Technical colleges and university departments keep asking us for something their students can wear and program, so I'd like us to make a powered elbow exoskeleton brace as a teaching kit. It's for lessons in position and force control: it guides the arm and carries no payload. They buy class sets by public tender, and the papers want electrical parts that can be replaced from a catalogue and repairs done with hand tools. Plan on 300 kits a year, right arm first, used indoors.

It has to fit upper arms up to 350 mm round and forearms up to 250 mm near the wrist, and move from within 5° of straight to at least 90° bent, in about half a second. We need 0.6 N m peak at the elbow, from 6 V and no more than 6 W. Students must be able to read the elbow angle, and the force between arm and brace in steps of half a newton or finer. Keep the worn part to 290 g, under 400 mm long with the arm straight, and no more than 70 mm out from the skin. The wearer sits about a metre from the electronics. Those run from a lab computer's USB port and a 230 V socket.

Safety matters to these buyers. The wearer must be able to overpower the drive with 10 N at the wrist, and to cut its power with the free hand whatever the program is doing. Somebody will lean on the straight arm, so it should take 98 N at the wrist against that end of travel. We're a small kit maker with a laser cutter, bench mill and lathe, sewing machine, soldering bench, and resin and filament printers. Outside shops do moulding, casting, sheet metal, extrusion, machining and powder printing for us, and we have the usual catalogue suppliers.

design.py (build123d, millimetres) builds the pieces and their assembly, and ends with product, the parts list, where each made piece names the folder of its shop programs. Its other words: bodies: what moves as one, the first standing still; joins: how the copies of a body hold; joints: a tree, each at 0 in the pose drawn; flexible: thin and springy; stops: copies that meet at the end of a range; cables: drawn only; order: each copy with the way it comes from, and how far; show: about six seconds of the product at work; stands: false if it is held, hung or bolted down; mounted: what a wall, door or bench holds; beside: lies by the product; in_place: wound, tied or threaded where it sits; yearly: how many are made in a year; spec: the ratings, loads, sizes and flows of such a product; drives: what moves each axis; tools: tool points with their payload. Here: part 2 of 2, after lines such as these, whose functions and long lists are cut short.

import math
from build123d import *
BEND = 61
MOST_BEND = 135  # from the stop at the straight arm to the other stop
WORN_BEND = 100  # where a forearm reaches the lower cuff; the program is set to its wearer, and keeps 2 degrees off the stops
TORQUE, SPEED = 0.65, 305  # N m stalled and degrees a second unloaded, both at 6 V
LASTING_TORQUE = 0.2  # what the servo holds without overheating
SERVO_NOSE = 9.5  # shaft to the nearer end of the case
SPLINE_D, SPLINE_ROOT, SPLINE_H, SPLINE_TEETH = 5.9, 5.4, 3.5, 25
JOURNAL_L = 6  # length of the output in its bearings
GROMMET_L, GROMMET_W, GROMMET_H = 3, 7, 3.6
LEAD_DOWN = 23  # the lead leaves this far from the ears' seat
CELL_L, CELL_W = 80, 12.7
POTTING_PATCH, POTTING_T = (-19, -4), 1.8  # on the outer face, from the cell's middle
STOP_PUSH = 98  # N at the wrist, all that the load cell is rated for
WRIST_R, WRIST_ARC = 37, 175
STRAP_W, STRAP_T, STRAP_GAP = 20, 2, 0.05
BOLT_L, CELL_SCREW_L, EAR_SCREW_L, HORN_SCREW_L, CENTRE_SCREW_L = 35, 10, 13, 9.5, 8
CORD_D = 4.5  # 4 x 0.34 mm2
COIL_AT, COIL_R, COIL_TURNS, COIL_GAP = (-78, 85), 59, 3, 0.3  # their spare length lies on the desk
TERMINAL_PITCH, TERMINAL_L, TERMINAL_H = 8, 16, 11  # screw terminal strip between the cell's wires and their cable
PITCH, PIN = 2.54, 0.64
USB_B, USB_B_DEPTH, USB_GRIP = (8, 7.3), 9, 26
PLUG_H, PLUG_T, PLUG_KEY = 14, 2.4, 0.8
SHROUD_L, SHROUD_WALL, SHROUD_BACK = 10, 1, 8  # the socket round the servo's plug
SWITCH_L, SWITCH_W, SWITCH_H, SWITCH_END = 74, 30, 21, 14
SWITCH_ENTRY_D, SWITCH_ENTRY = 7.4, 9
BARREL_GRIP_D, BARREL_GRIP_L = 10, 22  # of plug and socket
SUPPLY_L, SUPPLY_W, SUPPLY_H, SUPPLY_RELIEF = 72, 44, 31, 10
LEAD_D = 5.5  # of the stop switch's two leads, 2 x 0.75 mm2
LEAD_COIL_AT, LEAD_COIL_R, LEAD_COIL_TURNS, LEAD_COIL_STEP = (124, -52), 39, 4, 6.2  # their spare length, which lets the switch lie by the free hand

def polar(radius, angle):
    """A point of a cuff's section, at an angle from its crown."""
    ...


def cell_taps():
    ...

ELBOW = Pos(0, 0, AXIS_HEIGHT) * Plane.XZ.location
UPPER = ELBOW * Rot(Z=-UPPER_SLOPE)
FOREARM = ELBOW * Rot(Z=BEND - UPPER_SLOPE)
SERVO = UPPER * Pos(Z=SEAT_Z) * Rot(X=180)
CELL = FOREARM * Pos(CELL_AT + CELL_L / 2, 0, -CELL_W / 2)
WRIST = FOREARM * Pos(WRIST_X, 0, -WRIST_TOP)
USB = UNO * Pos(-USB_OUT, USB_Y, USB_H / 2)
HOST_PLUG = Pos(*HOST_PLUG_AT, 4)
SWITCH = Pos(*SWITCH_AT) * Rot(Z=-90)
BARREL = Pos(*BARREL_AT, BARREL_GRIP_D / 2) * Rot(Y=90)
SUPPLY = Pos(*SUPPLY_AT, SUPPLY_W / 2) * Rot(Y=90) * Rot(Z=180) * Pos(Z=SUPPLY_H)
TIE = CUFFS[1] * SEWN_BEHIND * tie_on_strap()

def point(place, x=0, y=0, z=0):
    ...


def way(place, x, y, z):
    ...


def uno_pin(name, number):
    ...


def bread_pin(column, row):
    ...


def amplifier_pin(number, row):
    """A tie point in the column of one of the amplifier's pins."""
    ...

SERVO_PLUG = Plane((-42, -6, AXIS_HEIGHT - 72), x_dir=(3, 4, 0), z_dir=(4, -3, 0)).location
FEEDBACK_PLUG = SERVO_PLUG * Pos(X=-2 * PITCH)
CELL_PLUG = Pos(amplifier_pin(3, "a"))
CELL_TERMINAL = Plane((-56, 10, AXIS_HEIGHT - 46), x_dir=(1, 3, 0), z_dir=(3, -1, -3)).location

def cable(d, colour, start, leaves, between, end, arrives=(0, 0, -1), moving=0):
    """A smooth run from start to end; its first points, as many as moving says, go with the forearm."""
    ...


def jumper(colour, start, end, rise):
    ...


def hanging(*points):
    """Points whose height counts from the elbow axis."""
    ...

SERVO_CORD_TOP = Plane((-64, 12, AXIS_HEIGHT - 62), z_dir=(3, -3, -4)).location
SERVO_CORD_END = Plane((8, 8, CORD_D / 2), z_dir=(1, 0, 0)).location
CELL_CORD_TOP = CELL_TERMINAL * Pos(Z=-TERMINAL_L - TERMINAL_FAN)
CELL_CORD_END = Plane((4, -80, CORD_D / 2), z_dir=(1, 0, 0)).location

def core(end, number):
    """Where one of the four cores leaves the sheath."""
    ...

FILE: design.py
def extension(colour, top, rise, side, tail, end):
    """One of the two cables: up to the tie, down to the desk, round the coil beside the other one, and on to the boards."""
    tied = [point(TIE, -side * CORD_D / 2, (STRAP_T + CORD_D) / 2 + out, z) for z, out in ((-10, 1), (0, 0), (10, 2))]
    apart = (side + 1) / 2 * (CORD_D + COIL_GAP)
    fall = [Vector(p) + Vector(-0.5, 1, 0) * apart for p in (*hanging((-84, 89, 1), (-87, 106, -32)), (-82, 110, 60), (-64, 109, 18), (-52, 98, 6))]
    coil = [Vector(*COIL_AT, CORD_D / 2 + COIL_GAP) + polar(COIL_R + apart + 2 * (CORD_D + COIL_GAP) * (angle / 360 - COIL_TURNS), 90 + angle)
            for angle in range(0, 360 * COIL_TURNS + 1, 45)]
    return cable(CORD_D, colour, top.position, way(top, 0, 0, -1), hanging(*rise) + tied + fall + coil + tail, end.position, way(end, 0, 0, 1))


def servo_wire(colour, across, between, end):
    start = point(SERVO, SERVO_NOSE + GROMMET_L, -across, -LEAD_DOWN)
    return cable(1.3, colour, start, way(UPPER, 1, 0, 0), hanging(*between), end, way(SERVO_PLUG, 0, 0, -1))


def servo_lead(colour, across, way_no):
    """One core of the flat lead."""
    fall = [(x + 0.9 * way_no, y + 0.9 * way_no, z) for x, y, z in ((14, -39.5, -24), (12, -39.5, -43), (-4, -32, -66))]
    return servo_wire(colour, across, fall, point(SERVO_PLUG, way_no * PITCH, 0, PLUG_H))


def socket_core(colour, start, number):
    return cable(1.3, colour, start, way(SERVO_PLUG, 0, 0, -1), [], core(SERVO_CORD_TOP, number), way(SERVO_CORD_TOP, 0, 0, -1))


def desk_core(colour, cord_end, number, between, end):
    return cable(1, colour, core(cord_end, number), way(cord_end, 0, 0, 1), between, end)


def switch_lead(start, leaves, before, apart, after, end, arrives):
    """One of the stop switch's two leads; their spare length lies on the desk, one coil inside the other."""
    coil = [Vector(*LEAD_COIL_AT, LEAD_D / 2 + COIL_GAP + LEAD_COIL_STEP * angle / 360) + polar(LEAD_COIL_R + apart, angle)
            for angle in range(0, 360 * LEAD_COIL_TURNS + 1, 45)]
    return cable(LEAD_D, "black", start, leaves, before + coil + after, end, arrives)


def terminal_way(number, z=0):
    return point(CELL_TERMINAL, (1.5 - number) * TERMINAL_PITCH, 0, z)


def terminal_core(colour, number):
    return cable(1, colour, terminal_way(number, -TERMINAL_L), way(CELL_TERMINAL, 0, 0, -1), [], core(CELL_CORD_TOP, number), way(CELL_CORD_TOP, 0, 0, -1))


def cell_wire(colour, across, between, number):
    slack = [(x + number, y - 1.2 * number, z) for x, y, z in ((6, -8, -61), (-30, 2, -62))]  # for the whole travel
    start = point(CELL, POTTING_PATCH[0], across, CELL_W / 2 + POTTING_T / 2)
    return cable(1, colour, start, way(FOREARM, -1, 0, 0), hanging(*between, *slack), terminal_way(number), way(CELL_TERMINAL, 0, 0, -1), moving=1 + len(between))


def cell_core(colour, number, way_no):
    end = point(CELL_PLUG, way_no * PITCH, 0, PLUG_H)
    return desk_core(colour, CELL_CORD_END, number, [(end.X - 8, -76, 14), (end.X - 1, -60, 34)], end)


def copies(name, *numbers):
    return [f"{name}-{n}" for n in numbers]


def printed(folder):
    return {"folder": folder, "material": "PETG", "finish": "white plastic"}


def bought(name, material, finish, grams):
    return {"bought": name, "material": material, "finish": finish, "grams": grams}


SERVO_UNIT = "hobby servo, standard size, 4.8 to 6 V, 1 A, 0.65 N m, 180 deg, plastic gears, two ball bearings, potentiometer with feedback wire"
CELL_UNIT = "bar load cell 10 kg, 80 x 12.7 x 12.7, full bridge 1 kohm, 5 V"
SWITCH_UNIT = "in-line rocker switch for a round lead, single-pole, 6 A at 24 V DC"
SUPPLY_UNIT = "plug-in power supply 230 V to 6 V, regulated, 2 A, 12 W, short-circuit proof, DC plug 5.5 x 2.1"
UNO_UNIT = "Arduino Uno R3 controller, 5 V 50 mA"
UNO_COPIES = ["Controller board-1", "Controller chip-1", "Power jack-1", "USB socket-1", "Socket strip 6-1", *copies("Socket strip 8", 1, 2), "Socket strip 10-1"]
CELL_COPIES = ["Load cell-1", *copies("Strain gauge", 1, 2, 3, 4), "Cell potting-1"]
OUTWARD, INWARD, ABOVE = way(UPPER, 0, 0, 1), way(UPPER, 0, 0, -1), [0, 0, 1]

product = {
    "name": "Powered elbow exoskeleton",
    "yearly": 300,
    "pieces": {
        "Upper beam": printed("upper_beam"),
        "Motor adapter": printed("motor_adapter"),
        "Upper cuff": printed("upper_cuff"),
        "Forearm link": printed("forearm_link"),
        "Wrist cuff": printed("wrist_cuff"),
        # The straps are self-engaging tape: hooks and loops share the face away from the arm, so an end that is folded back holds
        "Upper strap": {"folder": "upper_strap", "material": "fabric", "finish": "black fabric"},
        "Wrist strap": {"folder": "wrist_strap", "material": "fabric", "finish": "black fabric"},
        "Servo case": bought(SERVO_UNIT, "pa6, glass-filled", "black plastic", 39),
        "Servo output": {**bought(SERVO_UNIT, "pa6", "white plastic", 1),
                         "threads": [{"male": False, "d": 3, "pitch": 0.5, "from": [0, 0, SPLINE_H], "to": [0, 0, 1 - JOURNAL_L]}]},
        "Servo horn": bought("round servo horn 28 mm, 25 teeth", "pa6", "black plastic", 1.8),
        "Load cell": {**bought(CELL_UNIT, "aluminium", "aluminium", 27),
                      "threads": [{"male": False, "d": d, "pitch": pitch, "from": [x, -CELL_W / 2, 0], "to": [x, CELL_W / 2, 0]} for x, d, pitch in cell_taps()]},
        "Strain gauge": bought(CELL_UNIT, "polyimide foil", "orange plastic", 0.01),
        "Cell potting": bought(CELL_UNIT, "silicone", "#f1efe0 plastic", 0.7),
        "Cross bolt": {"bought": f"ISO4762 M4x{BOLT_L}", "finish": "zinc steel"},
        "Lock nut": {"bought": "ISO10511 M4", "finish": "zinc steel"},
        "Link screw": {"bought": f"ISO4762 M5x{CELL_SCREW_L}", "finish": "zinc steel"},
        "Wrist screw": {"bought": f"ISO4762 M4x{CELL_SCREW_L}", "finish": "zinc steel"},
        "Ear screw": {"bought": f"TAPPING 3.5x{EAR_SCREW_L}"},
        "Horn screw": {"bought": f"TAPPING 2.2x{HORN_SCREW_L}"},
        "Centre screw": {"bought": f"ISO7380 M3x{CENTRE_SCREW_L}"},
        "Controller board": bought(UNO_UNIT, "FR4", "#0b7285 plastic", 14),
        "Controller chip": bought(UNO_UNIT, "epoxy", "black plastic", 3.5),
        "Power jack": bought(UNO_UNIT, "pbt", "black plastic", 1.5),
        "USB socket": bought(UNO_UNIT, "steel", "nickel", 3.5),
        "Socket strip 6": bought(UNO_UNIT, "pbt", "black plastic", 0.5),
        "Socket strip 8": bought(UNO_UNIT, "pbt", "black plastic", 0.6),
        "Socket strip 10": bought(UNO_UNIT, "pbt", "black plastic", 0.8),
        "Breadboard": bought("solderless breadboard, 400 tie points with spring clips, 1 A", "ABS", "white plastic", 38),
        "Amplifier": bought("INA125P instrumentation amplifier, DIP-16, 5 V", "epoxy", "black plastic", 1),
        "Gain resistor": bought("metal film resistor 47 ohm 0.25 W", "ceramic", "blue paint", 0.2),
        "Cable tie": {**bought("cable tie 2.5 x 100, nylon, 80 N", "pa66", "black plastic", 0.3), "flexible": True},
        "Servo socket": bought("keyed servo lead socket 1x3 with shroud, 2.54 mm pitch, 3 A", "pbt", "black plastic", 0.8),
        "Servo plug": bought("keyed servo lead plug 1x3, 2.54 mm pitch, 3 A", "pbt", "black plastic", 0.5),
        "Feedback plug": bought("crimped pin plug 1x1, 2.54 mm pitch, 3 A", "pbt", "black plastic", 0.2),
        "Feedback socket": bought("crimped socket 1x1, 2.54 mm pitch, 3 A", "pbt", "black plastic", 0.2),
        "Cell plug": bought("crimped pin plug 1x5, one way blank, 2.54 mm pitch, 3 A", "pbt", "black plastic", 0.8),
        "Cell terminal": bought("screw terminal strip, 4 ways, 8 mm pitch, 3 A", "pa66", "white plastic", 6),
        "Stop switch": bought(SWITCH_UNIT, "pc", "white plastic", 19.6),
        "Stop rocker": bought(SWITCH_UNIT, "pc", "red plastic", 2.3),
        "Supply socket": bought("in-line DC barrel socket 5.5 x 2.1, 24 V 2.5 A", "pvc", "black plastic", 3),
        "Supply plug": bought("DC barrel plug 5.5 x 2.1, moulded on the supply's lead, 2.5 A", "pvc", "black plastic", 3),
        "Power supply": bought(SUPPLY_UNIT, "pc", "black plastic", 67),
        "USB B plug": bought("USB plug, type B, moulded on a 4 mm cable, 5 V 2 A", "pvc", "black plastic", 7),
        "USB A plug": bought("USB plug, type A, moulded on its lead, 5 V 2 A", "pvc", "black plastic", 7),
    },
    "bodies": {
        "upper arm": ["Upper beam-1"],
        "forearm": ["Servo output-1", "Servo horn-1", *copies("Horn screw", 1, 2, 3, 4), "Centre screw-1", "Forearm link-1", *CELL_COPIES,
                    *copies("Link screw", 1, 2, 3, 4), *copies("Wrist screw", 1, 2, 3, 4), "Wrist cuff-1", "Wrist strap-1"],
    },
    "joins": [
        # A strap is sewn to itself round one bar of its cuff; the other end only hooks on, and opens to let the arm in
        ["Upper strap-1", "Upper cuff-1", "sew"], ["Upper strap-2", "Upper cuff-2", "sew"], ["Wrist strap-1", "Wrist cuff-1", "sew"],
        ["Cable tie-1", "Upper strap-2", "tie"],
        *[[part, "Load cell-1", "glue"] for part in CELL_COPIES[1:]],
        # Pins and plugs are held by their sockets' spring contacts, and pull out by hand
        *[[part, "Breadboard-1", "press"] for part in ("Amplifier-1", "Gain resistor-1", "Cell plug-1")],
        *[[f"{name} plug-1", f"{name} socket-1", "press"] for name in ("Servo", "Feedback", "Supply")], ["USB B plug-1", "USB socket-1", "press"],
    ],
    "joints": [{"name": "elbow", "type": "hinge", "on": "upper arm", "moves": "forearm", "at": list(ELBOW.position), "axis": OUTWARD, "range": [-BEND, MOST_BEND - BEND]}],
    "stops": [{"joint": "elbow", "at": end, "between": ["Forearm link-1", "Motor adapter-1"]} for end in (-BEND, MOST_BEND - BEND)],
    "drives": [{"joint": "elbow", "by": ["Servo case-1", "Servo output-1"], "rated": LASTING_TORQUE, "peak": TORQUE, "speed": SPEED, "brake": False}],
    "tools": [{"on": "Wrist cuff-1", "at": list(point(WRIST, z=WRIST_R)), "payload_kg": 0}],  # it guides the arm and lifts nothing
    # Supply: two rails, whose grounds meet at the desk end of the black cable; the computer is the user's.
    #   Logic rail, 5 V, 0.06 A: from the computer's USB port through the controller's 0.5 A fuse to the breadboard's front rails.
    #   Servo rail, 6 V, 1 A: from the regulated 2 A plug-in supply through the barrel plug, the stop switch, the black cable and the keyed servo plug.
    #     It passes no breadboard clip and no plug that fits both ways round, and loses 0.33 V at the stall.
    #   Servo motor, 0.2 A moving and 1 A stalled: the driver in its case; red and brown from the servo rail, orange from D9.
    #   Servo potentiometer, fed with 3.3 V by that driver: white wire through the black cable to A0.
    #   Load cell, 2.5 mA, through the terminal strip and the white cable: red from the amplifier's 2.5 V reference, black to ground, green and white to its inputs.
    #   Amplifier, on the logic rail: gain 1280 about that reference, 33 mV for a newton, to A1.
    #   There is no brake: the program releases the servo 1 s after each command, and the wearer can then turn it.
    # The black and the white cable are 1.2 m long from the tie to the boards.
    # The stop switch's leads are 1.2 m long to the boards and 1.5 m to the supply's plug.
    "cables": [
        servo_lead("brown", -2, 0),
        servo_lead("red", -0.7, 1),
        servo_lead("orange", 0.6, 2),
        servo_wire("white", 2, [(19.7, -39.5, -27), (17.5, -42.5, -43), (-4, -38, -68)], point(FEEDBACK_PLUG, z=PLUG_H)),
        *[socket_core(colour, point(SERVO_PLUG, k * PITCH, 0, -SHROUD_BACK), k) for k, colour in enumerate(("brown", "red", "orange"))],
        socket_core("white", point(FEEDBACK_PLUG, z=-PLUG_H), 3),
        extension("black", SERVO_CORD_TOP, [(-79, 20, -30), (-86, 33, -3)], 1, [(-13, 34, CORD_D / 2), (-7, 15, CORD_D / 2)], SERVO_CORD_END),
        desk_core("orange", SERVO_CORD_END, 0, [(16, 4, 12), (-10, -4, 28), (-46, -12, 26)], uno_pin("high", 8)),
        desk_core("black", SERVO_CORD_END, 1, [(19, 5, 14), (-12, 0, 33), (-58, -11, 30)], uno_pin("high", 3)),
        desk_core("white", SERVO_CORD_END, 2, [(22, 2, 16), (-6, -26, 46), (-40, -58, 34)], uno_pin("analog", 0)),
        switch_lead(SERVO_CORD_END.position + Vector(0, 0, 0.5), (1, 0, 0), [(70, 6, 3), (100, -8, 3)], 0,
                    [(143, -13, 28.5), (161, -12, 25), (180, -11, 14), (193, -17, 11), (198, -28, 10.5)],
                    point(SWITCH, SWITCH_ENTRY - SWITCH_L / 2, 0, SWITCH_H / 2), way(SWITCH, 1, 0, 0)),
        switch_lead(point(BARREL, z=BARREL_GRIP_L), way(BARREL, 0, 0, 1), [(86, 26, 4), (103, 5, 3)], LEAD_COIL_STEP,
                    [(144, -5, 28), (166, -1, 20), (188, 0, 8), (214, -6, 4), (229, -30, 3), (230, -80, 3), (230, -114, 4), (217, -125, 5), (203, -119, 8), (198, -105, 10.5)],
                    point(SWITCH, SWITCH_L / 2 - SWITCH_ENTRY, 0, SWITCH_H / 2), way(SWITCH, -1, 0, 0)),
        cable(3.5, "black", point(BARREL, z=-BARREL_GRIP_L), way(BARREL, 0, 0, -1), [(13, 44, 9)], point(SUPPLY, 0, SUPPLY_L / 2 + SUPPLY_RELIEF, -SUPPLY_H / 2), way(SUPPLY, 0, -1, 0)),
        cell_wire("black", -4.5, [(73.5, -2, 6.3), (66, -2.5, -4), (47, -7, -26), (36, -10, -39)], 0),
        cell_wire("red", 3, [(70.5, -2, 13), (52, -4, 1), (36.5, -8, -23), (27, -10, -39)], 1),
        cell_wire("green", -2.5, [(72.5, -2, 8.5), (65, -3, -2.5), (45.5, -8, -26), (34.5, -11, -39)], 2),
        cell_wire("white", -0.5, [(72.5, -2.5, 11), (65.5, -4, 1.5), (43.5, -9, -23), (32.5, -12, -38)], 3),
        *[terminal_core(colour, number) for number, colour in enumerate(("black", "red", "green", "white"))],
        extension("white", CELL_CORD_TOP, [(-82, 33, -6)], -1, [(-19, 0, CORD_D / 2), (-19, -58, CORD_D / 2)], CELL_CORD_END),
        *[cell_core(colour, number, way_no) for number, (colour, way_no) in enumerate((("black", 0), ("red", 1), ("green", 3), ("white", 4)))],
        jumper("red", uno_pin("power", 4), bread_pin(2, "+"), 26),
        jumper("black", uno_pin("power", 5), bread_pin(2, "-"), 22),
        jumper("red", amplifier_pin(1, "a"), bread_pin(12, "+"), 5),
        jumper("red", amplifier_pin(1, "d"), amplifier_pin(2, "a"), 4),
        jumper("black", amplifier_pin(3, "b"), bread_pin(9, "-"), 12),
        jumper("yellow", amplifier_pin(4, "c"), amplifier_pin(14, "h"), 9),
        jumper("yellow", amplifier_pin(5, "c"), amplifier_pin(14, "i"), 15),
        jumper("black", amplifier_pin(3, "d"), amplifier_pin(12, "h"), 12),
        jumper("blue", amplifier_pin(10, "g"), amplifier_pin(11, "j"), 4),
        jumper("blue", uno_pin("analog", 1), amplifier_pin(10, "i"), 30),
        cable(4, "black", point(USB, -USB_GRIP), (-1, 0, 0), [(-152, -56, 3)], point(HOST_PLUG, -USB_GRIP), (1, 0, 0)),
    ],
    "order": [
        {"put": ["Upper beam-1"]},
        {"put": ["Motor adapter-1"], "from": OUTWARD, "travel": 20},
        {"put": copies("Upper cuff", 1, 2), "from": INWARD, "travel": 20},
        {"put": copies("Lock nut", 1, 2, 3, 4), "from": way(UPPER, 0, -1, 0), "travel": 10},
        {"put": copies("Cross bolt", 1, 2, 3, 4), "from": way(UPPER, 0, 1, 0), "travel": 40},
        {"put": ["Servo case-1", "Servo output-1"], "from": INWARD, "travel": 35},
        {"put": copies("Ear screw", 1, 2), "from": INWARD, "travel": 20},
        {"put": copies("Cross bolt", 5, 6), "from": way(UPPER, 0, 1, 0), "travel": 40},
        {"put": copies("Lock nut", 5, 6), "from": way(UPPER, 0, -1, 0), "travel": 10},
        {"group": "forearm", "steps": [
            {"put": ["Forearm link-1"]},
            {"put": ["Servo horn-1"], "from": OUTWARD, "travel": 10},
            {"put": copies("Horn screw", 1, 2, 3, 4), "from": OUTWARD, "travel": 15},
            {"put": CELL_COPIES, "from": way(FOREARM, 1, 0, 0), "travel": 30},
            {"put": copies("Link screw", 1, 2), "from": way(FOREARM, 0, 1, 0), "travel": 15},
            {"put": copies("Link screw", 3, 4), "from": way(FOREARM, 0, -1, 0), "travel": 15},
            {"put": ["Wrist cuff-1"], "from": way(FOREARM, 1, 0, 0), "travel": 30},
            {"put": copies("Wrist screw", 1, 2), "from": way(FOREARM, 0, 1, 0), "travel": 15},
            {"put": copies("Wrist screw", 3, 4), "from": way(FOREARM, 0, -1, 0), "travel": 15},
        ]},
        {"put": ["@forearm"], "from": INWARD, "travel": 25},
        {"put": ["Centre screw-1"], "from": INWARD, "travel": 25},
        {"put": ["Upper strap-1", "Upper strap-2", "Wrist strap-1"], "in_place": "threaded"},  # sewn onto the loose cuffs beforehand, and closed here
        {"put": UNO_COPIES, "from": ABOVE, "travel": 20},
        {"put": ["Breadboard-1"], "from": ABOVE, "travel": 20},
        {"put": ["Amplifier-1"], "from": ABOVE, "travel": 15},
        {"put": ["Gain resistor-1", "Cell plug-1"], "from": ABOVE, "travel": 15},
        {"put": ["Cell terminal-1"], "from": [0, 0, -1], "travel": 15},
        {"put": ["Servo plug-1", "Feedback plug-1"], "from": way(SERVO_PLUG, 0, 0, 1), "travel": 15},
        {"put": ["Servo socket-1", "Feedback socket-1"], "from": way(SERVO_PLUG, 0, 0, -1), "travel": 15},
        {"put": ["Cable tie-1"], "in_place": "tied"},
        {"put": ["Stop switch-1", "Stop rocker-1"], "from": ABOVE, "travel": 25},
        {"put": ["Supply socket-1", "Power supply-1", "USB A plug-1"], "from": ABOVE, "travel": 45},
        {"put": ["Supply plug-1"], "from": way(BARREL, 0, 0, -1), "travel": 15},
        {"put": ["USB B plug-1"], "from": [-1, 0, 0], "travel": 15},
    ],
    "show": [{"move": {"elbow": 2 - BEND}, "seconds": 1.3}, {"move": {"elbow": WORN_BEND - BEND}, "seconds": 2}, {"move": {"elbow": -30}, "seconds": 1.5}, {"move": {"elbow": 0}, "seconds": 1}],
    "stands": False,
    "mounted": copies("Upper cuff", 1, 2),
    "beside": [*UNO_COPIES, "Breadboard-1", "Stop switch-1", "Power supply-1"],
    "spec": {"grams": 290,
             "volts": 6, "watts": 6,
             "loads": [{"joint": "elbow", "newton_metres": TORQUE}, {"joint": "elbow", "newtons": STOP_PUSH}]},  # the servo's stall, and the wearer's push on the straight-arm stop
}
